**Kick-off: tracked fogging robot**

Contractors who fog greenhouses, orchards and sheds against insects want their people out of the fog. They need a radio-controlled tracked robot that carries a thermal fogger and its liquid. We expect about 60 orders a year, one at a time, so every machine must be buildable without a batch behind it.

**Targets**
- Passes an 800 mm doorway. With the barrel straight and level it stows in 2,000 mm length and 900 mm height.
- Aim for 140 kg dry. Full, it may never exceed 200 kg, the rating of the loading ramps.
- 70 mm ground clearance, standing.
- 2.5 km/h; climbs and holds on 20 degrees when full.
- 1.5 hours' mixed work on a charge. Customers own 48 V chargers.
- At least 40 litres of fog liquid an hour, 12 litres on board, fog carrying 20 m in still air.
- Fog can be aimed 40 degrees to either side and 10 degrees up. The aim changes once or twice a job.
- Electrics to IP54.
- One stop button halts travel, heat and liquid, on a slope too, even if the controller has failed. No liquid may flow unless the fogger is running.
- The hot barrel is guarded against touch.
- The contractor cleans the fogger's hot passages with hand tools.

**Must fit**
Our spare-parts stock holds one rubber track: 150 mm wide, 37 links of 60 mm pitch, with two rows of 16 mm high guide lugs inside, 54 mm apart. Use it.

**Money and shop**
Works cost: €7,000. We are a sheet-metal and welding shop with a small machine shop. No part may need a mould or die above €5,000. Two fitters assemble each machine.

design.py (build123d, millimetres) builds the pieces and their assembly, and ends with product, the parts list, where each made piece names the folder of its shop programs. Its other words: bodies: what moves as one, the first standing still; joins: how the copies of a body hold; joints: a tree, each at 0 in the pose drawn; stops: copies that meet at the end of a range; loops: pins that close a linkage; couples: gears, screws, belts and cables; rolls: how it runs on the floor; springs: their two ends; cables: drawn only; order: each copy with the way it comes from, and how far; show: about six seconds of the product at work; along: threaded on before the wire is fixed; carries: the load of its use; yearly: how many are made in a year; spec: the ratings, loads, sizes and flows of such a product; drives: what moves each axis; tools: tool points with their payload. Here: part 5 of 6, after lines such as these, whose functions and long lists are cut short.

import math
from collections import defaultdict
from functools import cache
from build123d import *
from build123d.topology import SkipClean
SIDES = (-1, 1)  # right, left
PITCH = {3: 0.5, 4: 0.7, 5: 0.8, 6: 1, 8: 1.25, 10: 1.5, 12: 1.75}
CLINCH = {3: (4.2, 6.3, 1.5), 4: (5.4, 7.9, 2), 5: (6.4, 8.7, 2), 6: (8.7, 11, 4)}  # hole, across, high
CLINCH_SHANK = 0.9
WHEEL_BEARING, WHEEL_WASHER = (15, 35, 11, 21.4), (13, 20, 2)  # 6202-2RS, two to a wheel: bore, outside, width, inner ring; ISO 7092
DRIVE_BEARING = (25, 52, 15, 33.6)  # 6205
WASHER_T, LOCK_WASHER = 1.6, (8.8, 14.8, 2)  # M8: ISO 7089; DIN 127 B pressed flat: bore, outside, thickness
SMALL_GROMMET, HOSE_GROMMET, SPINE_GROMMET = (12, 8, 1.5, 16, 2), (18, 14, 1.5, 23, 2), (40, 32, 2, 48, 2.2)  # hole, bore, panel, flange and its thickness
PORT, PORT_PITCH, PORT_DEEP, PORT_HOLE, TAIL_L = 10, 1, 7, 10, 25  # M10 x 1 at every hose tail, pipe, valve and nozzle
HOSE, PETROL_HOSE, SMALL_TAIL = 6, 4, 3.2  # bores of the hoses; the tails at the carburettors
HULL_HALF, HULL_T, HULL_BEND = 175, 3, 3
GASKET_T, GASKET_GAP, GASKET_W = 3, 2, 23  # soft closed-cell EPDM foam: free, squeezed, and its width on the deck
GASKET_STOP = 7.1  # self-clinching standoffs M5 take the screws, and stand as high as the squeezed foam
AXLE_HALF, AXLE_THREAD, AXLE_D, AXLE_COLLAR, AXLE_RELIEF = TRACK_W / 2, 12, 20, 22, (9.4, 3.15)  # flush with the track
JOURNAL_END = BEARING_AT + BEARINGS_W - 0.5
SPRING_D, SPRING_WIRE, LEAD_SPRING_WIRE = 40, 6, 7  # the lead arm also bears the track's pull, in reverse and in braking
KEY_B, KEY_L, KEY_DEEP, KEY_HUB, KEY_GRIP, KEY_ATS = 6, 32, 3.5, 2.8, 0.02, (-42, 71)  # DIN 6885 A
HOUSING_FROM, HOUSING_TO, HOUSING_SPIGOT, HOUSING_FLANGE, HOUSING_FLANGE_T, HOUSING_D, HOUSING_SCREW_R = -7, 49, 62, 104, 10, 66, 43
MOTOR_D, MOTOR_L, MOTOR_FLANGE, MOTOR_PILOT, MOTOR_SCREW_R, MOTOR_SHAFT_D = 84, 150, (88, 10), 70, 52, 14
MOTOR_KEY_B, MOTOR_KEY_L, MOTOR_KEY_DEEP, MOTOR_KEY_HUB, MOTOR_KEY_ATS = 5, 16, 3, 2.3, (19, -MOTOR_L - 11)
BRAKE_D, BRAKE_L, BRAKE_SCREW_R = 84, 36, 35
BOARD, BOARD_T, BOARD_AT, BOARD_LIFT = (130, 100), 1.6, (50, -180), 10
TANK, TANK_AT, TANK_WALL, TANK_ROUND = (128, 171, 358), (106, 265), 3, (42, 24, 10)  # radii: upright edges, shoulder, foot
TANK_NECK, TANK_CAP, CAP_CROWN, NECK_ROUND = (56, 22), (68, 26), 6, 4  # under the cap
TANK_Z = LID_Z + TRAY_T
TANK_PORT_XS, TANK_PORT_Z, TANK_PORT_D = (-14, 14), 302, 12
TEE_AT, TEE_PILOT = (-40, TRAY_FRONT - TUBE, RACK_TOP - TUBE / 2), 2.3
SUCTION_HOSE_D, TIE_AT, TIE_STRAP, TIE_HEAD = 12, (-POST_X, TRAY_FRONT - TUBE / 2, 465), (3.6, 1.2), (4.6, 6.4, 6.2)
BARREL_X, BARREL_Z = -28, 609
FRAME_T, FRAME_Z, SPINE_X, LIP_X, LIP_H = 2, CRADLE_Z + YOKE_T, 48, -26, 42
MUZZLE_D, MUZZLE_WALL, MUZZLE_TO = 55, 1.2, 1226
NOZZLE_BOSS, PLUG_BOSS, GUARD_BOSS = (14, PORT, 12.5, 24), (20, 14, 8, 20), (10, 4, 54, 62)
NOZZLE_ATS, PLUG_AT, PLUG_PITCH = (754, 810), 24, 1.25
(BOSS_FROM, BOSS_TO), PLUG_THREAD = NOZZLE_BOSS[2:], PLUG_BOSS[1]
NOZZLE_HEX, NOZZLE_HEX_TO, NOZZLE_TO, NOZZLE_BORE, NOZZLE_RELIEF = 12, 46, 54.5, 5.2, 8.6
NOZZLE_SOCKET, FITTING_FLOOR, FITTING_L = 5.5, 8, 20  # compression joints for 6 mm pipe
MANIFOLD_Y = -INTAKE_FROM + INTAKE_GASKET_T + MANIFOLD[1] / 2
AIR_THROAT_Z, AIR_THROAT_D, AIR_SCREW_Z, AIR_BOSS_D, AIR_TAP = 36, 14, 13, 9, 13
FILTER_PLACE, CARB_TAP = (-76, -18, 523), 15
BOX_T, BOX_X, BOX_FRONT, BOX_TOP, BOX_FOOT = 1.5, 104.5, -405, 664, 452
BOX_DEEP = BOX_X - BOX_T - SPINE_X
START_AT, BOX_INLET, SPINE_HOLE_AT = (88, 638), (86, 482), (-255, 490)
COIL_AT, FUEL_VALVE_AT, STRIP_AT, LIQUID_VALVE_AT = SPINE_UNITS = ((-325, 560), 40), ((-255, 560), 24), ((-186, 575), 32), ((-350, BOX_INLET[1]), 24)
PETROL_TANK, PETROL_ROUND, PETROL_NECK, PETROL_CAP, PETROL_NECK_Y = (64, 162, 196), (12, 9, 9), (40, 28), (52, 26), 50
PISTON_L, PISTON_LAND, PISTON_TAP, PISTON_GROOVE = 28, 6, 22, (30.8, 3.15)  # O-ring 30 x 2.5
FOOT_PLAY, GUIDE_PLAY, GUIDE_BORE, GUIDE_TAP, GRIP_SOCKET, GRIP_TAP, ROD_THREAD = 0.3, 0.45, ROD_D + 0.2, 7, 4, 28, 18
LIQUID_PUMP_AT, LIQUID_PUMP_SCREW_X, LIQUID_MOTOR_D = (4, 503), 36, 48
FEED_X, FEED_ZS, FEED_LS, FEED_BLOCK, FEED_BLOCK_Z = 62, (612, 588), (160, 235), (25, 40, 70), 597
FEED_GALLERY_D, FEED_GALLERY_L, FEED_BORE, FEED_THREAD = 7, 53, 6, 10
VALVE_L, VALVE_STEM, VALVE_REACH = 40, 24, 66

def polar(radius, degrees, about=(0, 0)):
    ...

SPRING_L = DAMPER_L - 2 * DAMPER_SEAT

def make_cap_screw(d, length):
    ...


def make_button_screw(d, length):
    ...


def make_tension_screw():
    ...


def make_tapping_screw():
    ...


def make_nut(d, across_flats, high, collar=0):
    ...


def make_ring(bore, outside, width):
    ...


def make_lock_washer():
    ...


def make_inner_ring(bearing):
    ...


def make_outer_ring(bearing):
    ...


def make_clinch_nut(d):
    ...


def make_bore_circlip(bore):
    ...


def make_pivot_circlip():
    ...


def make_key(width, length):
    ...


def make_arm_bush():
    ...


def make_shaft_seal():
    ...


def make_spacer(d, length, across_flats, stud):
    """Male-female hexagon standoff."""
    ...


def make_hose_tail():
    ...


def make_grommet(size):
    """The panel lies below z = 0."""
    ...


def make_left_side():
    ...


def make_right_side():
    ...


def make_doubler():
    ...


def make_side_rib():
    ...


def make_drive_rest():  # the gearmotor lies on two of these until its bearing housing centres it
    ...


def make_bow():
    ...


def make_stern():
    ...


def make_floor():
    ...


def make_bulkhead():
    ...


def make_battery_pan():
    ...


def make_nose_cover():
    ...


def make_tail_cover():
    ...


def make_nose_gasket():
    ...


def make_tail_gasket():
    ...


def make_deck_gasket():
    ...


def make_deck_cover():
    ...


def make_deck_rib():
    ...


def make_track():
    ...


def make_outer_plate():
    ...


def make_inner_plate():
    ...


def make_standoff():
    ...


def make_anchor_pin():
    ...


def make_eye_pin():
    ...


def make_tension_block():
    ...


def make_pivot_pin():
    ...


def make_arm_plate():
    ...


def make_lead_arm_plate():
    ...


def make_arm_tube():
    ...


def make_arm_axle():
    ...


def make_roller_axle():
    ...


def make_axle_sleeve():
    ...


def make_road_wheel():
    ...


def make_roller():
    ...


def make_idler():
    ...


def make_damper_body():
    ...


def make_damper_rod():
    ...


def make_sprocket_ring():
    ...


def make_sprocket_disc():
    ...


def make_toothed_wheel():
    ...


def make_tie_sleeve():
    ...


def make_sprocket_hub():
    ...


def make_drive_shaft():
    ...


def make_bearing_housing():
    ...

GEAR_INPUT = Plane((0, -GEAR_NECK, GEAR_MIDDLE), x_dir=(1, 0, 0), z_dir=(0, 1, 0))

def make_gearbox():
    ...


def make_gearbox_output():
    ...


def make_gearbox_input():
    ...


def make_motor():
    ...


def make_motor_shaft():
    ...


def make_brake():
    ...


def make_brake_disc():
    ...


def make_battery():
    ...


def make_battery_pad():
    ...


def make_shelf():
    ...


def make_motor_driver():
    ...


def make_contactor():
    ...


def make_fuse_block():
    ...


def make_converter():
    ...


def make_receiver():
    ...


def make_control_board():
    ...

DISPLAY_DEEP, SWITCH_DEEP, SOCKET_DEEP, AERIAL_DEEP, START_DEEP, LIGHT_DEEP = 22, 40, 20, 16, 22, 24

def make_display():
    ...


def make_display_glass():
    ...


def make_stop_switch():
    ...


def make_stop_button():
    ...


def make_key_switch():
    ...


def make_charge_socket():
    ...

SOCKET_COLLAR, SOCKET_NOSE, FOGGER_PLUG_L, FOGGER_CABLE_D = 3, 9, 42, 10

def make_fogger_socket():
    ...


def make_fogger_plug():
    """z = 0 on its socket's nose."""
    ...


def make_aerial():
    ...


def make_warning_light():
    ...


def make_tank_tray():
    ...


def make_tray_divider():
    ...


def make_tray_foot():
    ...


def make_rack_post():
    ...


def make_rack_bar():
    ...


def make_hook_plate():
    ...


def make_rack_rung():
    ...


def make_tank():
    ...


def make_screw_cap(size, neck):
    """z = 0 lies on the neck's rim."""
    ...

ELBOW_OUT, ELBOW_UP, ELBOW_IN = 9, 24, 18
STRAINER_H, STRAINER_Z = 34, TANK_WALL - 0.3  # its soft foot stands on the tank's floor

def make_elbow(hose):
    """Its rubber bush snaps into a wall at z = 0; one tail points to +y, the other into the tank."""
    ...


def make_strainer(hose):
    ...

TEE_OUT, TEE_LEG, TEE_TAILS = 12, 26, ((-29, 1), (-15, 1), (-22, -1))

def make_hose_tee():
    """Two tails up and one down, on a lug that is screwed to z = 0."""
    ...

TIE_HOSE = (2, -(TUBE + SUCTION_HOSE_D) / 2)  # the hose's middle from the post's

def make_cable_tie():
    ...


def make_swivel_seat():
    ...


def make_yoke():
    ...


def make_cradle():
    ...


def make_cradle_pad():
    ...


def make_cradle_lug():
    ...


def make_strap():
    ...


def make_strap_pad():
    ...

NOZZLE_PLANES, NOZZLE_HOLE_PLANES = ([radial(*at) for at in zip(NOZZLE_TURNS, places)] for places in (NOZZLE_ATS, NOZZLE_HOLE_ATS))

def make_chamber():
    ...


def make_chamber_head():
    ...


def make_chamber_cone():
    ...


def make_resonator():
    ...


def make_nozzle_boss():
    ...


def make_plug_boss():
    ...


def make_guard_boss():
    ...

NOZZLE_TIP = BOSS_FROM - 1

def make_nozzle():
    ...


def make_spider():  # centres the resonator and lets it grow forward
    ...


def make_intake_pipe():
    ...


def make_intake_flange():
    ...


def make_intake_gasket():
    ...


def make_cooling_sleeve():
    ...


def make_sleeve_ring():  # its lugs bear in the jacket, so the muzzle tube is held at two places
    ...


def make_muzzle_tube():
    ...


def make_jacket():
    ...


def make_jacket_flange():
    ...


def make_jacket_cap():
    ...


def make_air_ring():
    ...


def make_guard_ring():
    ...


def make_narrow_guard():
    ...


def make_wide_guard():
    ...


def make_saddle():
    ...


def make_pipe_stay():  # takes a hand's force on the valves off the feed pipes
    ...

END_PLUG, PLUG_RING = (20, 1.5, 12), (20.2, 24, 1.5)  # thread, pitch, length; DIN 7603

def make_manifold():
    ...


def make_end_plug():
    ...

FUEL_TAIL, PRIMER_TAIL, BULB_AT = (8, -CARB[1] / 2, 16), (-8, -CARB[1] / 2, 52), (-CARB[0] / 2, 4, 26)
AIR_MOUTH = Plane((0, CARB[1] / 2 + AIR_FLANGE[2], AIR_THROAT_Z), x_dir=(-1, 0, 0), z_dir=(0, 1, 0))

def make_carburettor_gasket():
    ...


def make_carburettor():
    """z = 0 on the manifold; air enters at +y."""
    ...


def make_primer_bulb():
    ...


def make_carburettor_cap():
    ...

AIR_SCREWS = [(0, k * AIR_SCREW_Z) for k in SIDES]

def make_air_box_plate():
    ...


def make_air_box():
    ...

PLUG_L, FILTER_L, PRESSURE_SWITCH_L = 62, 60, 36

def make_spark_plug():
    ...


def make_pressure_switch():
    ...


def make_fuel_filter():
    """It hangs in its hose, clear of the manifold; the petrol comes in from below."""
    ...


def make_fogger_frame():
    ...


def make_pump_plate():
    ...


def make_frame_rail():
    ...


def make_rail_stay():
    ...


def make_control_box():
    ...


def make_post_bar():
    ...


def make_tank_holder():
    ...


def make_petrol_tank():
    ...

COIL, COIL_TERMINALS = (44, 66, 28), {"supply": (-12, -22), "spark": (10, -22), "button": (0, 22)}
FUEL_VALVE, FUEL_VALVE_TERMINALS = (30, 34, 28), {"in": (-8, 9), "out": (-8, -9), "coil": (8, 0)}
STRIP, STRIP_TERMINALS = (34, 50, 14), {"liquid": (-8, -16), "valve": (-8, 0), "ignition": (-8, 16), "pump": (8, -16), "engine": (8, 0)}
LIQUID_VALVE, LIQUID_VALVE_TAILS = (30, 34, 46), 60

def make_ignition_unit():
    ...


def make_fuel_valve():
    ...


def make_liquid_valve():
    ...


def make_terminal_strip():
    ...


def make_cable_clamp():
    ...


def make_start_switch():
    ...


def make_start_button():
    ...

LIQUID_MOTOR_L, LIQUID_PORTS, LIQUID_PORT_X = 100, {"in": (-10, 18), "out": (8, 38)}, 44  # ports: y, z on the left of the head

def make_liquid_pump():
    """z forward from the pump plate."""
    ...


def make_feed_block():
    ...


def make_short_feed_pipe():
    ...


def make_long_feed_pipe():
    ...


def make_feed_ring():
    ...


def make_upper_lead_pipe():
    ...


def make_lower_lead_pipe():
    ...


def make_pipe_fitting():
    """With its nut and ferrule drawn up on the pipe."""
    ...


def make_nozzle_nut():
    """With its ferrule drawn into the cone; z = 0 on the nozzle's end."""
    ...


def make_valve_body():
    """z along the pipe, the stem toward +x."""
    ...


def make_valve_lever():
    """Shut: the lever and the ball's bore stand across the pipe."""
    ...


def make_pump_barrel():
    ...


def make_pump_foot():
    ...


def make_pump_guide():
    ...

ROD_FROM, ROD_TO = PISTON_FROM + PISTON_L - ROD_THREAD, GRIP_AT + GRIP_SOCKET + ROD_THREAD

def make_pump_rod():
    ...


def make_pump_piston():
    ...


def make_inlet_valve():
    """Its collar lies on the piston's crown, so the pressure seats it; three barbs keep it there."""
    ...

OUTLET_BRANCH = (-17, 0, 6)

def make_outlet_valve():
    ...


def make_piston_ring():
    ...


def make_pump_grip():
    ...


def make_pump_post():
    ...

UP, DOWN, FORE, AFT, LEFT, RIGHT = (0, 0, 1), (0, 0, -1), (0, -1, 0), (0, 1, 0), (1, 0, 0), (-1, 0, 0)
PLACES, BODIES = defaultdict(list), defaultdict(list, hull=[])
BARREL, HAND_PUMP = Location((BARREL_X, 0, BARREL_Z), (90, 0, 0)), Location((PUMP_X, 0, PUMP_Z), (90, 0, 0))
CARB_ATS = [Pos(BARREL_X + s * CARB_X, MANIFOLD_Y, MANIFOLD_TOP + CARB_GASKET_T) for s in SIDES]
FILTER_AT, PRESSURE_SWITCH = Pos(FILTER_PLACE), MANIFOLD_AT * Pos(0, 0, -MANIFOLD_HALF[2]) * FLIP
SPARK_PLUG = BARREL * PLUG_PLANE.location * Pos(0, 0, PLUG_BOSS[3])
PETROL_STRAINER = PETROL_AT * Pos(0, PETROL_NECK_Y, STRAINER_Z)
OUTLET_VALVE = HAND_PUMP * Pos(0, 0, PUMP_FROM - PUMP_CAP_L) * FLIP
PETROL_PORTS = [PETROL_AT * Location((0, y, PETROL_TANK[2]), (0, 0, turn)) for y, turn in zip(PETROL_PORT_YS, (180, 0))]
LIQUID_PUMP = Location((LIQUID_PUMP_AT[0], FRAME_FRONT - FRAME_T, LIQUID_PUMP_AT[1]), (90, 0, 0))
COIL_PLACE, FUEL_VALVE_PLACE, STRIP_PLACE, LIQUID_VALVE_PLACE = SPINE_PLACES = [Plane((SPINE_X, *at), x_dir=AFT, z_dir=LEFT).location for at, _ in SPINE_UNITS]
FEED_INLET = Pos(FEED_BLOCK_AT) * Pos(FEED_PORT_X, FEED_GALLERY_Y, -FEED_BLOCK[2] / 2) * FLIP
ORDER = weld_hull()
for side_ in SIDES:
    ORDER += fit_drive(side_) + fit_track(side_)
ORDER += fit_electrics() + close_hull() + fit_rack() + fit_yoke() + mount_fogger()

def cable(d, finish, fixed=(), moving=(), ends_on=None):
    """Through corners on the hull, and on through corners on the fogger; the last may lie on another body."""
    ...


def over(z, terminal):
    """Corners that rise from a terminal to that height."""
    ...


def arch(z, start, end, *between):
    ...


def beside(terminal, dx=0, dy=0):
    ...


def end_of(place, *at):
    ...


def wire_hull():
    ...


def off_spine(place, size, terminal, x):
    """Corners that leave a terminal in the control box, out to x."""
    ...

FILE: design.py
def pipe_fogger():
    black, clear = "black rubber", "clear"
    strip = {name: off_spine(STRIP_PLACE, STRIP, at, 88) for name, at in STRIP_TERMINALS.items()}
    coil = {name: off_spine(COIL_PLACE, COIL, at, 97 if name == "spark" else 92) for name, at in COIL_TERMINALS.items()}
    valve = {name: off_spine(FUEL_VALVE_PLACE, FUEL_VALVE, at, 93 if name == "coil" else 99.5) for name, at in FUEL_VALVE_TERMINALS.items()}
    spark_plug, switch = end_of(SPARK_PLUG, 0, 0, PLUG_L), end_of(PRESSURE_SWITCH, 0, 0, PRESSURE_SWITCH_L)
    liquid_coil = end_of(LIQUID_VALVE_PLACE, 9, LIQUID_VALVE[1] / 2, LIQUID_VALVE[2] - 6)
    cable(3.5, black, moving=[*strip["pump"], (88, -215, 524), (68, -265, 520), (68, -265, 497), (LIQUID_PUMP_AT[0], -265, 497), end_of(LIQUID_PUMP, 0, 0, -LIQUID_MOTOR_L - 20), end_of(LIQUID_PUMP, 0, 0, -LIQUID_MOTOR_L)])
    cable(3.5, black, moving=[*strip["engine"], (94, -172, 530), (84, -228, 508), (70, -255, 494), (0, -255, 494), (0, -100, 500), (-10, -10, 500), *over(510, switch)[::-1]])
    cable(3.5, black, moving=[*strip["liquid"], (88, -225, 533), *over(524, liquid_coil)[::-1]])
    cable(3.5, black, moving=[*strip["valve"], *valve["coil"][::-1]])
    cable(3.5, black, moving=[*strip["ignition"], (88, -290, 591), (92, -305, 560), *coil["supply"][::-1]])
    cable(3, black, moving=[(START_AT[0], BOX_FRONT + START_DEEP, START_AT[1]), (92, COIL_AT[0][0], START_AT[1]), *coil["button"][::-1]])
    cable(5, black, moving=[*coil["spark"], (97, -300, 496), (82, -245, 494), (7, -245, 494), (7, -70, 490), *over(494, spark_plug)[::-1]])
    # Petrol: strainer > valve > filter > both carburettors. To start, the hand pump presses air into the tank and blows it through the carburettors.
    outlet, air = (end_of(at, 0, ELBOW_UP, ELBOW_OUT) for at in PETROL_PORTS)
    filter_in, filter_out = FILTER_PLACE, end_of(FILTER_AT, 0, 0, FILTER_L)
    fuel, primer = ([end_of(at, x, y - 10, z) for at in CARB_ATS] for x, y, z in (FUEL_TAIL, PRIMER_TAIL))
    dip, foot = end_of(PETROL_PORTS[0], 0, 0, -ELBOW_IN), end_of(PETROL_STRAINER, 0, 0, STRAINER_H)
    cable(6, clear, moving=[foot, (*foot[:2], foot[2] + 30), (*dip[:2], dip[2] - 30), dip])
    cable(6, clear, moving=[outlet, beside(outlet, dy=-85), (99.5, valve["in"][0][1], 625), *valve["in"][::-1]])
    cable(6, "white rubber", moving=[*valve["out"], (99.5, -255, 502), (0, -255, 502), (-8, -150, 524), (filter_in[0], -70, 502), *over(502, filter_in)[::-1]])
    cable(4.5, clear, moving=[fuel[0], beside(fuel[0], dy=-18), *over(600, filter_out)[::-1]], ends_on="fuel filter")
    cable(4.5, clear, moving=[fuel[1], beside(fuel[1], dy=-18), (10, -26, 660), (-60, -31, 660), (-76, -31, 625), *over(600, filter_out)[::-1]], ends_on="fuel filter")
    cable(4, "#4a9be0 rubber", moving=[primer[0], beside(primer[0], dy=-14), beside(primer[0], 42, -14), (-42, -3, 755), (-15, -3, 755), beside(primer[1], -27, -14), beside(primer[1], dy=-14), primer[1]])
    air_out, branch = end_of(OUTLET_VALVE, 0, 0, TAIL_L), end_of(OUTLET_VALVE, *OUTLET_BRANCH)
    cable(4.5, clear, moving=[branch, (primer[1][0], *branch[1:]), (primer[1][0], branch[1], primer[1][2]), primer[1]])
    cable(6, clear, moving=[air_out, beside(air_out, dy=27), beside(air, dy=19), air])
    # Liquid: the strainers in both tanks > tee > liquid valve > pump > feed block, and on in metal pipes through the hand valves to the nozzles. A vent line joins the tanks.
    port = {(side, k): (side * (TANK_AT[0] + x), TANK_AT[1] - TANK[1] / 2 - ELBOW_OUT, TANK_Z + TANK_PORT_Z + ELBOW_UP) for side in SIDES for k, x in enumerate(TANK_PORT_XS)}
    right, left, down = ((TEE_AT[0] + x, TEE_AT[1] - TEE_OUT, TEE_AT[2] + way * TEE_LEG) for x, way in TEE_TAILS)
    for side in SIDES:
        dip, foot = (port[side, 1][0], TANK_AT[1] - TANK[1] / 2 + ELBOW_IN, TANK_Z + TANK_PORT_Z), (side * TANK_AT[0], TANK_AT[1], TANK_Z + STRAINER_Z + STRAINER_H)
        cable(8.5, clear, [foot, (*foot[:2], foot[2] + 80), beside(dip, dy=34), dip])
    cable(8.5, clear, arch(699, port[-1, 0], port[1, 0], (-48, 176), (48, 176)))
    cable(8.5, clear, arch(700, port[-1, 1], right))
    cable(8.5, clear, arch(700, port[1, 1], left, (60, left[1] - 4)))
    suction, delivery = (end_of(LIQUID_PUMP, LIQUID_PORT_X, *at) for at in LIQUID_PORTS.values())
    inlet_x, inlet_z = BOX_INLET
    valve_in, valve_out = (end_of(LIQUID_VALVE_PLACE, s * LIQUID_VALVE_TAILS / 2, 0, inlet_x - SPINE_X) for s in (1, -1))
    tied = end_of(Pos(TIE_AT), *TIE_HOSE)[:2]
    cable(SUCTION_HOSE_D, black, [*over(536, down), (*tied, 492), (*tied, 440), (-66, 105, 396), (-52, 60, 388)], [(-4, -80, 440), (4, -125, 464), (4, -225, inlet_z), (inlet_x, -285, inlet_z), valve_in])
    cable(SUCTION_HOSE_D, black, moving=[valve_out, (inlet_x, -415, inlet_z), (inlet_x + 2, *suction[1:]), suction])
    block = end_of(FEED_INLET, 0, 0, TAIL_L)
    cable(8.5, clear, moving=[delivery, beside(delivery, 38), (*block[:2], delivery[2] - 4), block])


wire_hull()
pipe_fogger()

# ================================================================ the product
STEEL, STAINLESS, ALUMINIUM, TURNING_STEEL = "mild steel S235", "stainless steel 304", "aluminium 6061-T6", "free-cutting steel 11SMnPb30"
STRONG_STEEL = "structural steel S355"
RED, BLUE, ZINC, BLACK, GOLD = "#e0303a paint", "#2458d8 paint", "zinc steel", "black paint", "brass"
GEARBOX = "right-angle bevel and planetary gearbox, 90 frame, 30:1, 120 N m, hollow output 22"
MOTOR = "brushless motor 48 V 650 W, 3000 rpm, 17 A, 90 frame, Hall sensors, double shaft 14"
BRAKE = "spring-applied brake 4 N m, 48 V 20 W, bore 14"
DAMPER = "coil-over damper, 125 between eyes, stroke 20, spring 6 x 40 x 92, 45 N/mm"
LEAD_DAMPER = "coil-over damper, 125 between eyes, stroke 20, spring 7 x 40 x 92, 105 N/mm"
VALVE = "ball valve M10x1, female, lever, DN 6, 16 bar"
CARBURETTOR = "diaphragm carburettor, throat 16, with primer bulb and petal valve"
DISPLAY = "panel display 5 inch, 12 V 3 W, serial, IP65"
STOP_BUTTON = "emergency stop button 22 mm, 40 mm head, twist release, 2 NC, 10 A"
START_BUTTON = "panel push button 12 mm, momentary, 2 A, potted leads, IP67"


def made(folder, material, finish, **more):
    return {"folder": folder, "material": material, "finish": finish, **more}


def bought(name, material, finish, grams, *threads, **more):
    return {"bought": name, "material": material, "finish": finish, "grams": grams, **({"threads": list(threads)} if threads else {}), **more}


def thread(male, d, start, way, length, pitch=None):
    return {"male": male, "d": d, "pitch": pitch or PITCH[d], "from": tuple(start), "to": tuple(Vector(start) + Vector(way) * length)}


def outer(d, start, end, pitch=None):
    return thread(True, d, (0, 0, start), UP, end - start, pitch)


def inner(d, start, end, pitch=None):
    return thread(False, d, (0, 0, start), UP, end - start, pitch)


def hard_clinch_nut(d, grams):
    return bought(f"self-clinching nut M{d}, type SP, hardened stainless steel, for stainless sheet to HRB 90", "hardened stainless steel", "stainless steel", grams, inner(d, -CLINCH_SHANK, CLINCH[d][2]))


GEARBOX_THREADS = [thread(False, 8, (*polar(HOUSING_SCREW_R, a), -HULL_T), DOWN, 16) for a in range(45, 360, 90)] + [thread(False, 6, GEAR_INPUT.from_local_coords(polar(MOTOR_SCREW_R, a)), AFT, 14) for a in range(45, 360, 90)]
MOTOR_THREADS = [thread(False, 4, (*polar(BRAKE_SCREW_R, a), -MOTOR_L), UP, 12) for a in range(0, 360, 120)]
CARBURETTOR_THREADS = [thread(False, 4, AIR_MOUTH.from_local_coords(at), FORE, AIR_TAP) for at in AIR_SCREWS]
VALVE_THREADS = [inner(PORT, s * VALVE_L / 2, s * (VALVE_L / 2 - PORT_DEEP - 1), PORT_PITCH) for s in SIDES]


def both_threads(d, half, length, pitch=None):
    return [outer(d, s * half, s * (half - length), pitch) for s in SIDES]


AXLE_THREADS = both_threads(AXLE_THREAD, AXLE_HALF, AXLE_HALF - JOURNAL_END - AXLE_RELIEF[1])

# Fogging liquid from the feed block through each valve into its nozzle, and the hot gas from the manifold out of the muzzle.
FLOWS = [{"of": "water", "bar": 1.5, "in": end_of(FEED_INLET, 0, 0, TAIL_L - 3), "out": end_of(BARREL * plane.location, 0, 0, BOSS_TO), "open": {f"valve {k}": 90}, "shut": {f"valve {k}": 0}, "bore": 3.5} for k, plane in enumerate(NOZZLE_PLANES, 1)]
FLOWS += [{"of": "air", "in": (BARREL_X, MANIFOLD_Y, BARREL_Z), "out": (BARREL_X, 5 - MUZZLE_TO, BARREL_Z), "bore": 15}]

if __name__ == "__main__":
    assembly = Compound(children=[
        *[place * make_track() for place in PLACES["Track"]],  # Track
        *[place * make_floor() for place in PLACES["Floor"]],  # Floor
        *[place * make_bow() for place in PLACES["Bow"]],  # Bow
        *[place * make_stern() for place in PLACES["Stern"]],  # Stern
        *[place * make_left_side() for place in PLACES["Left side"]],  # Left side
        *[place * make_right_side() for place in PLACES["Right side"]],  # Right side
        *[place * make_bulkhead() for place in PLACES["Bulkhead"]],  # Bulkhead
        *[place * make_battery_pan() for place in PLACES["Battery pan"]],  # Battery pan
        *[place * make_nose_cover() for place in PLACES["Nose cover"]],  # Nose cover
        *[place * make_tail_cover() for place in PLACES["Tail cover"]],  # Tail cover
        *[place * make_deck_cover() for place in PLACES["Deck cover"]],  # Deck cover
        *[place * make_inner_plate() for place in PLACES["Inner plate"]],  # Inner plate
        *[place * make_arm_plate() for place in PLACES["Arm plate"]],  # Arm plate
        *[place * make_lead_arm_plate() for place in PLACES["Lead arm plate"]],  # Lead arm plate
        *[place * make_arm_tube() for place in PLACES["Arm tube"]],  # Arm tube
        *[place * make_tank_tray() for place in PLACES["Tank tray"]],  # Tank tray
        *[place * make_tray_foot() for place in PLACES["Tray foot"]],  # Tray foot
        *[place * make_rack_post() for place in PLACES["Rack post"]],  # Rack post
        *[place * make_rack_bar() for place in PLACES["Rack bar"]],  # Rack bar
        *[place * make_hook_plate() for place in PLACES["Hook plate"]],  # Hook plate
        *[place * make_rack_rung() for place in PLACES["Rack rung"]],  # Rack rung
        *[place * make_swivel_seat() for place in PLACES["Swivel seat"]],  # Swivel seat
        *[place * make_strap() for place in PLACES["Strap"]],  # Strap
        *[place * make_doubler() for place in PLACES["Doubler"]],  # Doubler
        *[place * make_side_rib() for place in PLACES["Side rib"]],  # Side rib
        *[place * make_drive_rest() for place in PLACES["Drive rest"]],  # Drive rest
        *[place * make_deck_rib() for place in PLACES["Deck rib"]],  # Deck rib
        *[place * make_tray_divider() for place in PLACES["Tray divider"]],  # Tray divider
        *[place * make_cradle_pad() for place in PLACES["Cradle pad"]],  # Cradle pad
        *[place * make_yoke() for place in PLACES["Yoke"]],  # Yoke
        *[place * make_cradle() for place in PLACES["Cradle"]],  # Cradle
        *[place * make_cradle_lug() for place in PLACES["Cradle lug"]],  # Cradle lug
        *[place * make_outer_plate() for place in PLACES["Outer plate"]],  # Outer plate
        *[place * make_arm_axle() for place in PLACES["Arm axle"]],  # Arm axle
        *[place * make_roller_axle() for place in PLACES["Roller axle"]],  # Roller axle
        *[place * make_standoff() for place in PLACES["Standoff"]],  # Standoff
        *[place * make_anchor_pin() for place in PLACES["Anchor pin"]],  # Anchor pin
        *[place * make_eye_pin() for place in PLACES["Eye pin"]],  # Eye pin
        *[place * make_axle_sleeve() for place in PLACES["Axle sleeve"]],  # Axle sleeve
        *[place * make_tension_block() for place in PLACES["Tension block"]],  # Tension block
        *[place * make_pivot_pin() for place in PLACES["Pivot pin"]],  # Pivot pin
        *[place * make_road_wheel() for place in PLACES["Road wheel"]],  # Road wheel
        *[place * make_roller() for place in PLACES["Roller"]],  # Roller
        *[place * make_idler() for place in PLACES["Idler"]],  # Idler
        *[place * make_sprocket_ring() for place in PLACES["Sprocket ring"]],  # Sprocket ring
        *[place * make_sprocket_disc() for place in PLACES["Sprocket disc"]],  # Sprocket disc
        *[place * make_toothed_wheel() for place in PLACES["Toothed wheel"]],  # Toothed wheel
        *[place * make_tie_sleeve() for place in PLACES["Tie sleeve"]],  # Tie sleeve
        *[place * make_sprocket_hub() for place in PLACES["Sprocket hub"]],  # Sprocket hub
        *[place * make_drive_shaft() for place in PLACES["Drive shaft"]],  # Drive shaft
        *[place * make_bearing_housing() for place in PLACES["Bearing housing"]],  # Bearing housing
        *[place * make_nose_gasket() for place in PLACES["Nose gasket"]],  # Nose gasket
        *[place * make_tail_gasket() for place in PLACES["Tail gasket"]],  # Tail gasket
        *[place * make_deck_gasket() for place in PLACES["Deck gasket"]],  # Deck gasket
        *[place * make_strap_pad() for place in PLACES["Strap pad"]],  # Strap pad
        *[place * make_battery_pad() for place in PLACES["Battery pad"]],  # Battery pad
        *[place * make_shelf() for place in PLACES["Shelf"]],  # Shelf
        *[place * make_control_board() for place in PLACES["Control board"]],  # Control board
        *[place * make_tank() for place in PLACES["Tank"]],  # Tank
        *[place * make_petrol_tank() for place in PLACES["Petrol tank"]],  # Petrol tank
        *[place * make_chamber() for place in PLACES["Chamber"]],  # Chamber
        *[place * make_chamber_head() for place in PLACES["Chamber head"]],  # Chamber head
        *[place * make_chamber_cone() for place in PLACES["Chamber cone"]],  # Chamber cone
        *[place * make_resonator() for place in PLACES["Resonator"]],  # Resonator
        *[place * make_spider() for place in PLACES["Spider"]],  # Spider
        *[place * make_intake_pipe() for place in PLACES["Intake pipe"]],  # Intake pipe
        *[place * make_intake_flange() for place in PLACES["Intake flange"]],  # Intake flange
        *[place * make_cooling_sleeve() for place in PLACES["Cooling sleeve"]],  # Cooling sleeve
        *[place * make_sleeve_ring() for place in PLACES["Sleeve ring"]],  # Sleeve ring
        *[place * make_muzzle_tube() for place in PLACES["Muzzle tube"]],  # Muzzle tube
        *[place * make_jacket() for place in PLACES["Jacket"]],  # Jacket
        *[place * make_jacket_cap() for place in PLACES["Jacket cap"]],  # Jacket cap
        *[place * make_jacket_flange() for place in PLACES["Jacket flange"]],  # Jacket flange
        *[place * make_air_ring() for place in PLACES["Air ring"]],  # Air ring
        *[place * make_guard_ring() for place in PLACES["Guard ring"]],  # Guard ring
        *[place * make_saddle() for place in PLACES["Saddle"]],  # Saddle
        *[place * make_pipe_stay() for place in PLACES["Pipe stay"]],  # Pipe stay
        *[place * make_nozzle_boss() for place in PLACES["Nozzle boss"]],  # Nozzle boss
        *[place * make_plug_boss() for place in PLACES["Plug boss"]],  # Plug boss
        *[place * make_guard_boss() for place in PLACES["Guard boss"]],  # Guard boss
        *[place * make_narrow_guard() for place in PLACES["Narrow guard"]],  # Narrow guard
        *[place * make_wide_guard() for place in PLACES["Wide guard"]],  # Wide guard
        *[place * make_fogger_frame() for place in PLACES["Fogger frame"]],  # Fogger frame
        *[place * make_pump_plate() for place in PLACES["Pump plate"]],  # Pump plate
        *[place * make_frame_rail() for place in PLACES["Frame rail"]],  # Frame rail
        *[place * make_rail_stay() for place in PLACES["Rail stay"]],  # Rail stay
        *[place * make_control_box() for place in PLACES["Control box"]],  # Control box
        *[place * make_post_bar() for place in PLACES["Post bar"]],  # Post bar
        *[place * make_tank_holder() for place in PLACES["Tank holder"]],  # Tank holder
        *[place * make_nozzle() for place in PLACES["Nozzle"]],  # Nozzle
        *[place * make_intake_gasket() for place in PLACES["Intake gasket"]],  # Intake gasket
        *[place * make_manifold() for place in PLACES["Manifold"]],  # Manifold
        *[place * make_carburettor_cap() for place in PLACES["Carburettor cap"]],  # Carburettor cap
        *[place * make_air_box_plate() for place in PLACES["Air box plate"]],  # Air box plate
        *[place * make_air_box() for place in PLACES["Air box"]],  # Air box
        *[place * make_feed_block() for place in PLACES["Feed block"]],  # Feed block
        *[place * make_short_feed_pipe() for place in PLACES["Short feed pipe"]],  # Short feed pipe
        *[place * make_long_feed_pipe() for place in PLACES["Long feed pipe"]],  # Long feed pipe
        *[place * make_upper_lead_pipe() for place in PLACES["Upper lead pipe"]],  # Upper lead pipe
        *[place * make_lower_lead_pipe() for place in PLACES["Lower lead pipe"]],  # Lower lead pipe
        *[place * make_pump_barrel() for place in PLACES["Pump barrel"]],  # Pump barrel
        *[place * make_pump_foot() for place in PLACES["Pump foot"]],  # Pump foot
        *[place * make_pump_guide() for place in PLACES["Pump guide"]],  # Pump guide
        *[place * make_pump_rod() for place in PLACES["Pump rod"]],  # Pump rod
        *[place * make_pump_piston() for place in PLACES["Pump piston"]],  # Pump piston
        *[place * make_pump_grip() for place in PLACES["Pump grip"]],  # Pump grip
        *[place * make_pump_post() for place in PLACES["Pump post"]],  # Pump post
        *[place * make_damper_body() for place in PLACES["Damper body"]],  # Damper body

        *[place * make_damper_rod() for place in PLACES["Damper rod"]],  # Damper rod
        *[place * make_ring(SPRING_D - 2 * SPRING_WIRE, SPRING_D, SPRING_L) for place in PLACES["Damper spring"]],  # Damper spring
        *[place * make_damper_body() for place in PLACES["Lead damper body"]],  # Lead damper body
        *[place * make_damper_rod() for place in PLACES["Lead damper rod"]],  # Lead damper rod
        *[place * make_ring(SPRING_D - 2 * LEAD_SPRING_WIRE, SPRING_D, SPRING_L) for place in PLACES["Lead damper spring"]],  # Lead damper spring
        *[place * make_gearbox() for place in PLACES["Gearbox"]],  # Gearbox
        *[place * make_gearbox_output() for place in PLACES["Gearbox output"]],  # Gearbox output
        *[place * make_gearbox_input() for place in PLACES["Gearbox input"]],  # Gearbox input
        *[place * make_motor() for place in PLACES["Motor"]],  # Motor
        *[place * make_motor_shaft() for place in PLACES["Motor shaft"]],  # Motor shaft
        *[place * make_brake() for place in PLACES["Brake"]],  # Brake
        *[place * make_brake_disc() for place in PLACES["Brake disc"]],  # Brake disc
        *[place * make_battery() for place in PLACES["Battery"]],  # Battery
        *[place * make_motor_driver() for place in PLACES["Motor driver"]],  # Motor driver
        *[place * make_contactor() for place in PLACES["Contactor"]],  # Contactor
        *[place * make_fuse_block() for place in PLACES["Fuse block"]],  # Fuse block
        *[place * make_converter() for place in PLACES["Converter"]],  # Converter
        *[place * make_receiver() for place in PLACES["Receiver"]],  # Receiver
        *[place * make_display() for place in PLACES["Display"]],  # Display
        *[place * make_display_glass() for place in PLACES["Display glass"]],  # Display glass
        *[place * make_stop_switch() for place in PLACES["Stop switch"]],  # Stop switch
        *[place * make_stop_button() for place in PLACES["Stop button"]],  # Stop button
        *[place * make_key_switch() for place in PLACES["Key switch"]],  # Key switch
        *[place * make_charge_socket() for place in PLACES["Charge socket"]],  # Charge socket
        *[place * make_warning_light() for place in PLACES["Warning light"]],  # Warning light
        *[place * make_aerial() for place in PLACES["Aerial"]],  # Aerial
        *[place * make_nut(22, 27, 6) for place in PLACES["Switch nut"]],  # Switch nut
        *[place * make_nut(20, 23, 3) for place in PLACES["Socket nut"]],  # Socket nut
        *[place * make_nut(8, 11, 3) for place in PLACES["Aerial nut"]],  # Aerial nut
        *[place * make_nut(12, 14, 3) for place in PLACES["Start nut"]],  # Start nut
        *[place * make_fogger_socket() for place in PLACES["Fogger socket"]],  # Fogger socket
        *[place * make_fogger_plug() for place in PLACES["Fogger plug"]],  # Fogger plug
        *[place * make_screw_cap(TANK_CAP, TANK_NECK) for place in PLACES["Tank cap"]],  # Tank cap
        *[place * make_screw_cap(PETROL_CAP, PETROL_NECK) for place in PLACES["Petrol cap"]],  # Petrol cap
        *[place * make_elbow(HOSE) for place in PLACES["Tank elbow"]],  # Tank elbow
        *[place * make_elbow(PETROL_HOSE) for place in PLACES["Petrol elbow"]],  # Petrol elbow
        *[place * make_strainer(HOSE) for place in PLACES["Strainer"]],  # Strainer
        *[place * make_strainer(PETROL_HOSE) for place in PLACES["Petrol strainer"]],  # Petrol strainer
        *[place * make_inlet_valve() for place in PLACES["Inlet valve"]],  # Inlet valve
        *[place * make_outlet_valve() for place in PLACES["Outlet valve"]],  # Outlet valve
        *[place * make_ring(*PLUG_RING) for place in PLACES["Plug ring"]],  # Plug ring
        *[place * make_carburettor_gasket() for place in PLACES["Carburettor gasket"]],  # Carburettor gasket
        *[place * make_hose_tee() for place in PLACES["Hose tee"]],  # Hose tee
        *[place * make_cable_tie() for place in PLACES["Cable tie"]],  # Cable tie
        *[place * make_cable_clamp() for place in PLACES["Cable clamp"]],  # Cable clamp
        *[place * make_hose_tail() for place in PLACES["Hose tail"]],  # Hose tail
        *[place * make_pipe_fitting() for place in PLACES["Pipe fitting"]],  # Pipe fitting
        *[place * make_nozzle_nut() for place in PLACES["Nozzle nut"]],  # Nozzle nut
        *[place * make_end_plug() for place in PLACES["End plug"]],  # End plug
        *[place * make_carburettor() for place in PLACES["Carburettor"]],  # Carburettor
        *[place * make_primer_bulb() for place in PLACES["Primer bulb"]],  # Primer bulb
        *[place * make_spark_plug() for place in PLACES["Spark plug"]],  # Spark plug
        *[place * make_fuel_filter() for place in PLACES["Fuel filter"]],  # Fuel filter
        *[place * make_ignition_unit() for place in PLACES["Ignition unit"]],  # Ignition unit
        *[place * make_fuel_valve() for place in PLACES["Fuel valve"]],  # Fuel valve
        *[place * make_liquid_valve() for place in PLACES["Liquid valve"]],  # Liquid valve
        *[place * make_pressure_switch() for place in PLACES["Pressure switch"]],  # Pressure switch
        *[place * make_terminal_strip() for place in PLACES["Terminal strip"]],  # Terminal strip
        *[place * make_start_switch() for place in PLACES["Start switch"]],  # Start switch
        *[place * make_start_button() for place in PLACES["Start button"]],  # Start button
        *[place * make_liquid_pump() for place in PLACES["Liquid pump"]],  # Liquid pump
        *[place * make_valve_body() for place in PLACES["Valve body"]],  # Valve body
        *[place * make_valve_lever() for place in PLACES["Valve lever"]],  # Valve lever
        *[place * make_shaft_seal() for place in PLACES["Shaft seal"]],  # Shaft seal
        *[place * make_arm_bush() for place in PLACES["Arm bush"]],  # Arm bush
        *[place * make_bore_circlip(35) for place in PLACES["Wheel circlip"]],  # Wheel circlip
        *[place * make_bore_circlip(52) for place in PLACES["Housing circlip"]],  # Housing circlip
        *[place * make_pivot_circlip() for place in PLACES["Pivot circlip"]],  # Pivot circlip
        *[place * make_key(KEY_B, KEY_L) for place in PLACES["Drive key"]],  # Drive key
        *[place * make_key(MOTOR_KEY_B, MOTOR_KEY_L) for place in PLACES["Motor key"]],  # Motor key
        *[place * make_ring(10.5, 30, 2.5) for place in PLACES["Hub washer"]],  # Hub washer
        *[place * make_spacer(3, BOARD_LIFT, 5.5, 6) for place in PLACES["Board standoff"]],  # Board standoff
        *[place * make_spacer(5, BOX_DEEP, 8, 8) for place in PLACES["Box standoff"]],  # Box standoff
        *[place * make_inner_ring(WHEEL_BEARING) for place in PLACES["Wheel bearing inner ring"]],  # Wheel bearing inner ring
        *[place * make_outer_ring(WHEEL_BEARING) for place in PLACES["Wheel bearing outer ring"]],  # Wheel bearing outer ring
        *[place * make_inner_ring(DRIVE_BEARING) for place in PLACES["Drive bearing inner ring"]],  # Drive bearing inner ring
        *[place * make_outer_ring(DRIVE_BEARING) for place in PLACES["Drive bearing outer ring"]],  # Drive bearing outer ring
        *[place * make_piston_ring() for place in PLACES["Piston ring"]],  # Piston ring
        *[place * make_feed_ring() for place in PLACES["Feed ring"]],  # Feed ring
        *[place * make_clinch_nut(3) for place in PLACES["Clinch nut M3"]],  # Clinch nut M3
        *[place * make_clinch_nut(4) for place in PLACES["Clinch nut M4"]],  # Clinch nut M4
        *[place * make_clinch_nut(5) for place in PLACES["Clinch nut M5"]],  # Clinch nut M5
        *[place * make_clinch_nut(4) for place in PLACES["Hard clinch nut M4"]],  # Hard clinch nut M4
        *[place * make_clinch_nut(5) for place in PLACES["Hard clinch nut M5"]],  # Hard clinch nut M5
        *[place * make_clinch_nut(6) for place in PLACES["Hard clinch nut M6"]],  # Hard clinch nut M6
        *[place * make_nut(12, 18, 7, 3) for place in PLACES["Wheel nut"]],  # Wheel nut
        *[place * make_ring(*WHEEL_WASHER) for place in PLACES["Wheel washer"]],  # Wheel washer
        *[place * make_nut(10, 16, 8.4) for place in PLACES["Tension nut"]],  # Tension nut
        *[place * make_tension_screw() for place in PLACES["Tension screw"]],  # Tension screw
        *[place * make_nut(6, 10, 5.2, 1.8) for place in PLACES["Strap nut"]],  # Strap nut
        *[place * make_nut(3, 5.5, 2.4, 1.6) for place in PLACES["Lock nut M3"]],  # Lock nut M3
        *[place * make_tapping_screw() for place in PLACES["Tapping screw"]],  # Tapping screw
        *[place * make_ring(5, GASKET_STOP, HULL_T + GASKET_GAP) for place in PLACES["Gasket stop"]],  # Gasket stop
        *[place * make_ring(8.4, 16, WASHER_T) for place in PLACES["Washer M8"]],  # Washer M8
        *[place * make_lock_washer() for place in PLACES["Lock washer"]],  # Lock washer
        *[place * make_grommet(SMALL_GROMMET) for place in PLACES["Small grommet"]],  # Small grommet
        *[place * make_grommet(HOSE_GROMMET) for place in PLACES["Hose grommet"]],  # Hose grommet
        *[place * make_grommet(SPINE_GROMMET) for place in PLACES["Spine grommet"]],  # Spine grommet
        *[place * make_cap_screw(4, 20) for place in PLACES["Cap screw M4x20"]],  # Cap screw M4x20
        *[place * make_cap_screw(4, 40) for place in PLACES["Cap screw M4x40"]],  # Cap screw M4x40
        *[place * make_cap_screw(4, 45) for place in PLACES["Cap screw M4x45"]],  # Cap screw M4x45
        *[place * make_cap_screw(4, 90) for place in PLACES["Cap screw M4x90"]],  # Cap screw M4x90
        *[place * make_cap_screw(6, 12) for place in PLACES["Cap screw M6x12"]],  # Cap screw M6x12
        *[place * make_cap_screw(6, 16) for place in PLACES["Cap screw M6x16"]],  # Cap screw M6x16
        *[place * make_cap_screw(6, 20) for place in PLACES["Cap screw M6x20"]],  # Cap screw M6x20
        *[place * make_cap_screw(6, 55) for place in PLACES["Cap screw M6x55"]],  # Cap screw M6x55
        *[place * make_cap_screw(6, 100) for place in PLACES["Cap screw M6x100"]],  # Cap screw M6x100
        *[place * make_cap_screw(8, 18) for place in PLACES["Cap screw M8x18"]],  # Cap screw M8x18
        *[place * make_cap_screw(8, 20) for place in PLACES["Cap screw M8x20"]],  # Cap screw M8x20
        *[place * make_cap_screw(8, 30) for place in PLACES["Cap screw M8x30"]],  # Cap screw M8x30
        *[place * make_cap_screw(10, 20) for place in PLACES["Cap screw M10x20"]],  # Cap screw M10x20
        *[place * make_cap_screw(12, 25) for place in PLACES["Cap screw M12x25"]],  # Cap screw M12x25
        *[place * make_button_screw(3, 6) for place in PLACES["Button screw M3x6"]],  # Button screw M3x6
        *[place * make_button_screw(3, 10) for place in PLACES["Button screw M3x10"]],  # Button screw M3x10
        *[place * make_button_screw(4, 8) for place in PLACES["Button screw M4x8"]],  # Button screw M4x8
        *[place * make_button_screw(4, 10) for place in PLACES["Button screw M4x10"]],  # Button screw M4x10
        *[place * make_button_screw(4, 12) for place in PLACES["Button screw M4x12"]],  # Button screw M4x12
        *[place * make_button_screw(5, 8) for place in PLACES["Button screw M5x8"]],  # Button screw M5x8
        *[place * make_button_screw(5, 10) for place in PLACES["Button screw M5x10"]],  # Button screw M5x10
        *[place * make_button_screw(5, 12) for place in PLACES["Button screw M5x12"]],  # Button screw M5x12
        *[place * make_button_screw(5, 14) for place in PLACES["Button screw M5x14"]],  # Button screw M5x14
        *[place * make_button_screw(6, 20) for place in PLACES["Button screw M6x20"]],  # Button screw M6x20
        *[place * make_button_screw(8, 16) for place in PLACES["Button screw M8x16"]],  # Button screw M8x16
    ])

product = {
    "name": "Tracked thermal fogging robot",
    "yearly": 60,
    "pieces": {
        "Track": bought("rubber track belt 150 x 60 x 37, aramid cords", "rubber NR", "black rubber", 5800),
        "Floor": made("floor", STEEL, RED),
        "Bow": made("bow", STEEL, RED),
        "Stern": made("stern", STEEL, RED),
        "Left side": made("left_side", STEEL, RED),
        "Right side": made("right_side", STEEL, RED),
        "Bulkhead": made("bulkhead", STEEL, RED),
        "Battery pan": made("battery_pan", STEEL, RED),
        "Nose cover": made("nose_cover", STEEL, RED),
        "Tail cover": made("tail_cover", STEEL, RED),
        "Deck cover": made("deck_cover", STEEL, RED),
        "Inner plate": made("inner_plate", STEEL, RED),
        "Arm plate": made("arm_plate", STEEL, RED),
        "Lead arm plate": made("lead_arm_plate", STEEL, RED),
        "Arm tube": made("arm_tube", STEEL, RED),
        "Tank tray": made("tank_tray", STEEL, RED),
        "Tray foot": made("tray_foot", STEEL, RED),
        "Rack post": made("rack_post", STEEL, RED),
        "Rack bar": made("rack_bar", STEEL, RED),
        "Hook plate": made("hook_plate", STEEL, RED),
        "Rack rung": made("rack_rung", STEEL, RED),
        "Swivel seat": made("swivel_seat", STEEL, RED),
        "Strap": made("strap", STEEL, RED),
        "Doubler": made("doubler", STEEL, RED),
        "Side rib": made("side_rib", STEEL, RED),
        "Drive rest": made("drive_rest", STEEL, RED),
        "Deck rib": made("deck_rib", STEEL, RED),
        "Tray divider": made("tray_divider", STEEL, RED),
        "Cradle pad": made("cradle_pad", STEEL, RED),
        "Yoke": made("yoke", STRONG_STEEL, RED),
        "Cradle": made("cradle", STRONG_STEEL, RED),
        "Cradle lug": made("cradle_lug", STRONG_STEEL, RED),
        "Outer plate": made("outer_plate", STEEL, RED),
        "Arm axle": made("arm_axle", STEEL, ZINC, threads=AXLE_THREADS),
        "Roller axle": made("roller_axle", TURNING_STEEL, ZINC, threads=AXLE_THREADS),
        "Standoff": made("standoff", TURNING_STEEL, ZINC),
        "Anchor pin": made("anchor_pin", TURNING_STEEL, ZINC),
        "Eye pin": made("eye_pin", TURNING_STEEL, ZINC),
        "Axle sleeve": made("axle_sleeve", TURNING_STEEL, ZINC),
        "Tension block": made("tension_block", STEEL, ZINC),
        "Pivot pin": made("pivot_pin", "steel C45", "black phosphate steel"),
        "Road wheel": made("road_wheel", ALUMINIUM, BLACK),
        "Roller": made("roller", ALUMINIUM, BLACK),
        "Idler": made("idler", ALUMINIUM, BLACK),
        "Sprocket ring": made("sprocket_ring", STEEL, BLACK),
        "Sprocket disc": made("sprocket_disc", STEEL, BLACK),
        "Toothed wheel": made("toothed_wheel", "acetal (POM)", "black plastic"),
        "Tie sleeve": made("tie_sleeve", STEEL, ZINC),
        "Sprocket hub": made("sprocket_hub", "steel C45", RED),
        "Drive shaft": made("drive_shaft", "steel C45", "black phosphate steel"),
        "Bearing housing": made("bearing_housing", ALUMINIUM, BLACK),
        "Nose gasket": made("nose_gasket", "foam", "black foam"),
        "Tail gasket": made("tail_gasket", "foam", "black foam"),
        "Deck gasket": made("deck_gasket", "foam", "black foam"),
        "Strap pad": made("strap_pad", "rubber EPDM", "black rubber"),
        "Battery pad": made("battery_pad", "foam", "black foam"),
        "Shelf": made("shelf", STEEL, ZINC),
        "Control board": made("control_board", "FR4", "green"),
        "Tank": made("tank", "HDPE", "white plastic"),
        "Petrol tank": made("petrol_tank", "HDPE", "white plastic"),
        "Chamber": made("chamber", STAINLESS, "stainless steel"),
        "Chamber head": made("chamber_head", STAINLESS, "stainless steel"),
        "Chamber cone": made("chamber_cone", STAINLESS, "stainless steel"),
        "Resonator": made("resonator", STAINLESS, "stainless steel"),
        "Spider": made("spider", STAINLESS, "stainless steel"),
        "Intake pipe": made("intake_pipe", STAINLESS, "stainless steel"),
        "Intake flange": made("intake_flange", STAINLESS, "stainless steel"),
        "Cooling sleeve": made("cooling_sleeve", STAINLESS, "stainless steel"),
        "Sleeve ring": made("sleeve_ring", STAINLESS, "stainless steel"),
        "Muzzle tube": made("muzzle_tube", STAINLESS, "stainless steel"),
        "Jacket": made("jacket", STAINLESS, "stainless steel"),
        "Jacket cap": made("jacket_cap", STAINLESS, "stainless steel"),
        "Jacket flange": made("jacket_flange", STAINLESS, "stainless steel"),
        "Air ring": made("air_ring", STAINLESS, "stainless steel"),
        "Guard ring": made("guard_ring", STAINLESS, "stainless steel"),
        "Saddle": made("saddle", STAINLESS, "stainless steel"),
        "Pipe stay": made("pipe_stay", STAINLESS, "#d8cfa2 brass"),
        "Nozzle boss": made("nozzle_boss", STAINLESS, "stainless steel", threads=[inner(PORT, BOSS_FROM, BOSS_TO, PORT_PITCH)]),
        "Plug boss": made("plug_boss", STAINLESS, "stainless steel", threads=[inner(*PLUG_BOSS[1:], PLUG_PITCH)]),
        "Guard boss": made("guard_boss", STAINLESS, "stainless steel"),
        "Narrow guard": made("narrow_guard", STAINLESS, "#d8cfa2 brass"),
        "Wide guard": made("wide_guard", STAINLESS, "#d8cfa2 brass"),
        "Fogger frame": made("fogger_frame", STAINLESS, GOLD),
        "Pump plate": made("pump_plate", STAINLESS, GOLD),
        "Frame rail": made("frame_rail", STAINLESS, GOLD),
        "Rail stay": made("rail_stay", STAINLESS, GOLD),
        "Control box": made("control_box", STAINLESS, GOLD),
        "Post bar": made("post_bar", STAINLESS, GOLD),
        "Tank holder": made("tank_holder", STAINLESS, GOLD),
        "Nozzle": made("nozzle", STAINLESS, "stainless steel", threads=[outer(PORT, NOZZLE_TIP, BOSS_TO - 2, PORT_PITCH), outer(PORT, NOZZLE_HEX_TO + 2, NOZZLE_TO, PORT_PITCH)]),
        "Intake gasket": bought("insulating flange gasket, bore 26, mica laminate 6 mm with graphite faces, 500 C", "mica laminate", "grey", 28),
        "Manifold": made("manifold", ALUMINIUM, BLUE),
        "Carburettor cap": made("carburettor_cap", ALUMINIUM, BLUE),
        "Air box plate": made("air_box_plate", "aluminium 5052-H32", BLUE),
        "Air box": made("air_box", ALUMINIUM, BLUE),
        "Feed block": made("feed_block", "brass C360", "brass"),
        "Short feed pipe": made("short_feed_pipe", STAINLESS, "stainless steel", threads=[outer(PORT, FEED_LS[0] - FEED_THREAD, FEED_LS[0], PORT_PITCH)]),
        "Long feed pipe": made("long_feed_pipe", STAINLESS, "stainless steel", threads=[outer(PORT, FEED_LS[1] - FEED_THREAD, FEED_LS[1], PORT_PITCH)]),
        "Upper lead pipe": made("upper_lead_pipe", STAINLESS, "stainless steel"),
        "Lower lead pipe": made("lower_lead_pipe", STAINLESS, "stainless steel"),
        "Pump barrel": made("pump_barrel", "brass C260", "brass"),
        "Pump foot": made("pump_foot", "brass C360", "brass"),
        "Pump guide": made("pump_guide", "brass C360", "brass"),
        "Pump rod": made("pump_rod", STAINLESS, "stainless steel", threads=both_threads(8, (ROD_TO - ROD_FROM) / 2, ROD_THREAD - 2)),
        "Pump piston": made("pump_piston", "acetal (POM)", "white plastic", threads=[inner(8, PISTON_L - PISTON_TAP + 2, PISTON_L)]),
        "Pump grip": made("pump_grip", "acetal (POM)", "black plastic", threads=[inner(8, GRIP_SOCKET, GRIP_TAP - 2)]),
        "Pump post": made("pump_post", ALUMINIUM, "nickel"),
        "Damper body": bought(DAMPER, "steel", "black paint", 170),
        "Damper rod": bought(DAMPER, "steel", "chrome", 110),
        "Damper spring": bought(DAMPER, "spring steel", "black paint", 225),
        "Lead damper body": bought(LEAD_DAMPER, "steel", "black paint", 170),
        "Lead damper rod": bought(LEAD_DAMPER, "steel", "chrome", 110),
        "Lead damper spring": bought(LEAD_DAMPER, "spring steel", "black paint", 265),
        "Gearbox": bought(GEARBOX, "aluminium", "grey paint", 2700, *GEARBOX_THREADS),
        "Gearbox output": bought(GEARBOX, "steel", "bright steel", 770),
        "Gearbox input": bought(GEARBOX, "steel", "bright steel", 130),
        "Motor": bought(MOTOR, "aluminium", "black paint", 3600, *MOTOR_THREADS),
        "Motor shaft": bought(MOTOR, "steel", "bright steel", 240),
        "Brake": bought(BRAKE, "steel", "zinc steel", 820),
        "Brake disc": bought(BRAKE, "steel hub with linings", "black", 80),
        "Battery": bought("lithium battery pack 48 V 30 Ah, with protection board and thermistor, 80 A", "lithium cells in a case", "#2a4f9e plastic", 11500),
        "Motor driver": bought("brushless motor driver 48 V 35 A, Hall input, low-side brake output", "aluminium", "black anodised aluminium", 620),
        "Contactor": bought("DC contactor 48 V 100 A, coil 12 V 5 W", "pa6", "grey plastic", 320),
        "Fuse block": bought("fuse block 58 V, one input, with fuses 80 A, 10 A and 5 A", "pa6", "black plastic", 90),
        "Converter": bought("DC converter 48 V to 12 V 10 A, with input fuse", "aluminium", "aluminium", 300),
        "Receiver": bought("radio receiver, 9 channels, 5 V, with failsafe", "abs", "black plastic", 25),
        "Display": bought(DISPLAY, "abs", "light grey plastic", 210),
        "Display glass": bought(DISPLAY, "glass", "black", 40),
        "Stop switch": bought(STOP_BUTTON, "pa6", "black plastic", 42, outer(22, -12, 0, 1.5)),
        "Stop button": bought(STOP_BUTTON, "pa6", "red plastic", 14),
        "Key switch": bought("panel key switch 22 mm, 2 positions, 1 NO, 10 A", "zinc", "chrome", 56, outer(22, -12, 0, 1.5)),
        "Charge socket": bought("sealed panel socket 20 mm, 2 sunk female contacts, 10 A", "zinc", "nickel", 19, outer(20, -12, 0, 1)),
        "Aerial": bought("stub aerial 2.4 GHz, M8 bulkhead", "tpe", "black plastic", 14, outer(8, -12, 0, 0.75)),
        "Warning light": bought("LED flashing light 22 mm, panel mount, amber, 10 to 60 V, 2 W, IP67", "abs", "#ff8a14 plastic", 30, outer(22, -12, 0, 1.5)),
        "Switch nut": bought("panel nut M22 x 1.5", "pa6", "grey plastic", 3, inner(22, 0, 6, 1.5)),
        "Socket nut": bought("panel nut M20 x 1", "brass", "nickel", 3, inner(20, 0, 3, 1)),
        "Aerial nut": bought("panel nut M8 x 0.75", "brass", "nickel", 1, inner(8, 0, 3, 0.75)),
        "Start nut": bought("panel nut M12 x 0.75", "brass", "nickel", 1, inner(12, 0, 3, 0.75)),
        "Fogger socket": bought("sealed panel socket 20 mm, keyed, 6 sunk female contacts, 10 A, IP68", "pa6", "black plastic", 16, outer(20, -12, 0, 1), outer(20, SOCKET_COLLAR, SOCKET_COLLAR + SOCKET_NOSE, 1)),
        "Fogger plug": bought("sealed cable plug 20 mm, keyed, 6 pins, 10 A, IP68, with screw ring and cord grip", "pa6", "black plastic", 24, inner(20, 1 - SOCKET_NOSE, 0, 1)),
        "Tank cap": bought("vented canister cap, 60 mm", "hdpe", "#ff8a14 plastic", 28),
        "Petrol cap": bought("fuel cap with NBR seal, relief at 0.1 bar and suction vent, 44 mm", "hdpe", "black plastic", 16),
        "Tank elbow": bought("push-in tank elbow with rubber bush, hole 12, hose 6", "rubber NBR and nickel-plated brass", "nickel", 14),
        "Petrol elbow": bought("push-in tank elbow with rubber bush, hole 12, hose 4", "rubber NBR and nickel-plated brass", "nickel", 12),
        "Strainer": bought("weighted suction strainer in a rubber body, mesh 0.4, hose 6", "rubber NBR", "black rubber", 20),
        "Petrol strainer": bought("weighted suction strainer in a rubber body, mesh 0.1, hose 4", "rubber NBR", "black rubber", 18),
        "Inlet valve": bought("barbed check valve cartridge 6 mm, opens at 0.01 bar", "brass", "brass", 2),
        "Outlet valve": bought("check valve M10x1 with hose tails 4 and 2.5 mm, opens at 0.03 bar", "brass", "brass", 20, outer(PORT, -PORT_DEEP, 0, PORT_PITCH)),
        "Plug ring": bought("flat sealing ring DIN 7603 20 x 24 x 1.5, copper, for M20", "copper", "copper", 1.76),
        "Carburettor gasket": bought("insulating spacer for a carburettor of throat 16, phenolic 4 mm with bonded gaskets, 150 C", "phenolic laminate", "black plastic", 7),
        "Hose tee": bought("hose tee with lug, 6, 6 and 8 mm", "acetal (POM)", "white plastic", 10),
        "Cable tie": bought("cable tie 3.6 x 200, nylon, 180 N", "pa6", "black plastic", 0.8, flexible=True),
        "Cable clamp": bought("screw-down cable clamp, cable 10 mm, M4, nylon", "pa6", "black plastic", 3),
        "Hose tail": bought("hose barb fitting M10x1, hose 6 mm, straight, brass", "brass", "brass", 13, outer(PORT, -PORT_DEEP, 0, PORT_PITCH)),
        "Pipe fitting": bought("straight compression fitting M10x1, pipe 6 mm, with nut and ferrule", "brass", "brass", 21, outer(PORT, -PORT_DEEP, 0, PORT_PITCH)),
        "Nozzle nut": bought("compression nut M10x1 with ferrule, pipe 6 mm, stainless", "stainless steel 316", "stainless steel", 7, inner(PORT, -NOZZLE_SOCKET, 0, PORT_PITCH)),
        "End plug": bought("screw plug DIN908 M20x1.5", "steel", "zinc steel", 38, outer(END_PLUG[0], -END_PLUG[2], 0, END_PLUG[1])),
        "Carburettor": bought(CARBURETTOR, "aluminium", "aluminium", 190, *CARBURETTOR_THREADS),
        "Primer bulb": bought(CARBURETTOR, "rubber NBR", "#1420b0 plastic", 4),
        "Spark plug": bought("spark plug M14 x 1.25, reach 12", "steel and ceramic", "zinc steel", 48, outer(PLUG_THREAD, -12, 0, PLUG_PITCH)),
        "Fuel filter": bought("in-line fuel filter, hoses 4 and 2.5 mm", "pa6", "#2a8cf0 plastic", 8),
        "Ignition unit": bought("potted spark ignition unit 12 V 1 A, 15 kV, earthed through its foot, sealed leads, IP65", "pa6", "black plastic", 160),
        "Fuel valve": bought("solenoid fuel valve 12 V 5 W, closed at rest, hose 4 mm, moulded leads, IP65", "brass", "black plastic", 110),
        "Liquid valve": bought("direct-acting solenoid valve 12 V 6 W, closed at rest, DN 4, FKM seat, hose 8 mm, moulded leads, IP65", "brass", "black plastic", 150),
        "Pressure switch": bought("pressure switch M10x1 with snubber, 1 NO, closes at 0.03 bar, 12 V 5 A, 150 C, moulded lead, IP65", "brass", "brass", 55, outer(PORT, -PORT_DEEP, 0, PORT_PITCH)),
        "Terminal strip": bought("terminal strip, 8 poles, 15 A, with gel-filled cover, IP54", "pa6", "black plastic", 40),
        "Start switch": bought(START_BUTTON, "stainless steel 304", "stainless steel", 9, outer(12, -12, 0, 0.75)),
        "Start button": bought(START_BUTTON, "pa6", "#10a858 plastic", 3),
        "Liquid pump": bought("diaphragm pump 12 V 30 W, 3 l/min, with check valves and a bypass at 1.5 bar, sealed motor, IP54", "pp", "black plastic", 560),
        "Valve body": bought(VALVE, "brass", "brass", 60, *VALVE_THREADS),
        "Valve lever": bought(VALVE, "steel", "#2458d8 plastic", 20),
        "Shaft seal": bought("rotary shaft seal 25 x 40 x 7, type AS, nbr", "rubber", "black rubber", 11.8),
        "Arm bush": bought("flanged plain bush 16 x 18 x 12, flange 24, plastic", "filled pa6 with solid lubricant", "dark grey plastic", 1.2),
        "Wheel circlip": bought("bore circlip DIN 472 35 x 1.5, groove 37 x 1.6", "spring steel", "blackened spring steel", 3.3),
        "Housing circlip": bought("bore circlip DIN 472 52 x 2, groove 55 x 2.15", "spring steel", "blackened spring steel", 8.8),
        "Pivot circlip": bought("shaft circlip DIN 471 16 x 1, groove 15.2 x 1.1", "spring steel", "blackened spring steel", 0.8),
        "Drive key": bought("parallel key DIN6885 A 6 x 6 x 32, steel C45", "steel C45", "bright steel", 8.7),
        "Motor key": bought("parallel key DIN6885 A 5 x 5 x 16, steel C45", "steel C45", "bright steel", 2.9),
        "Hub washer": bought("large or penny washer ISO7093 M10, 30 x 2.5, zinc steel", "steel", "zinc steel", 12),
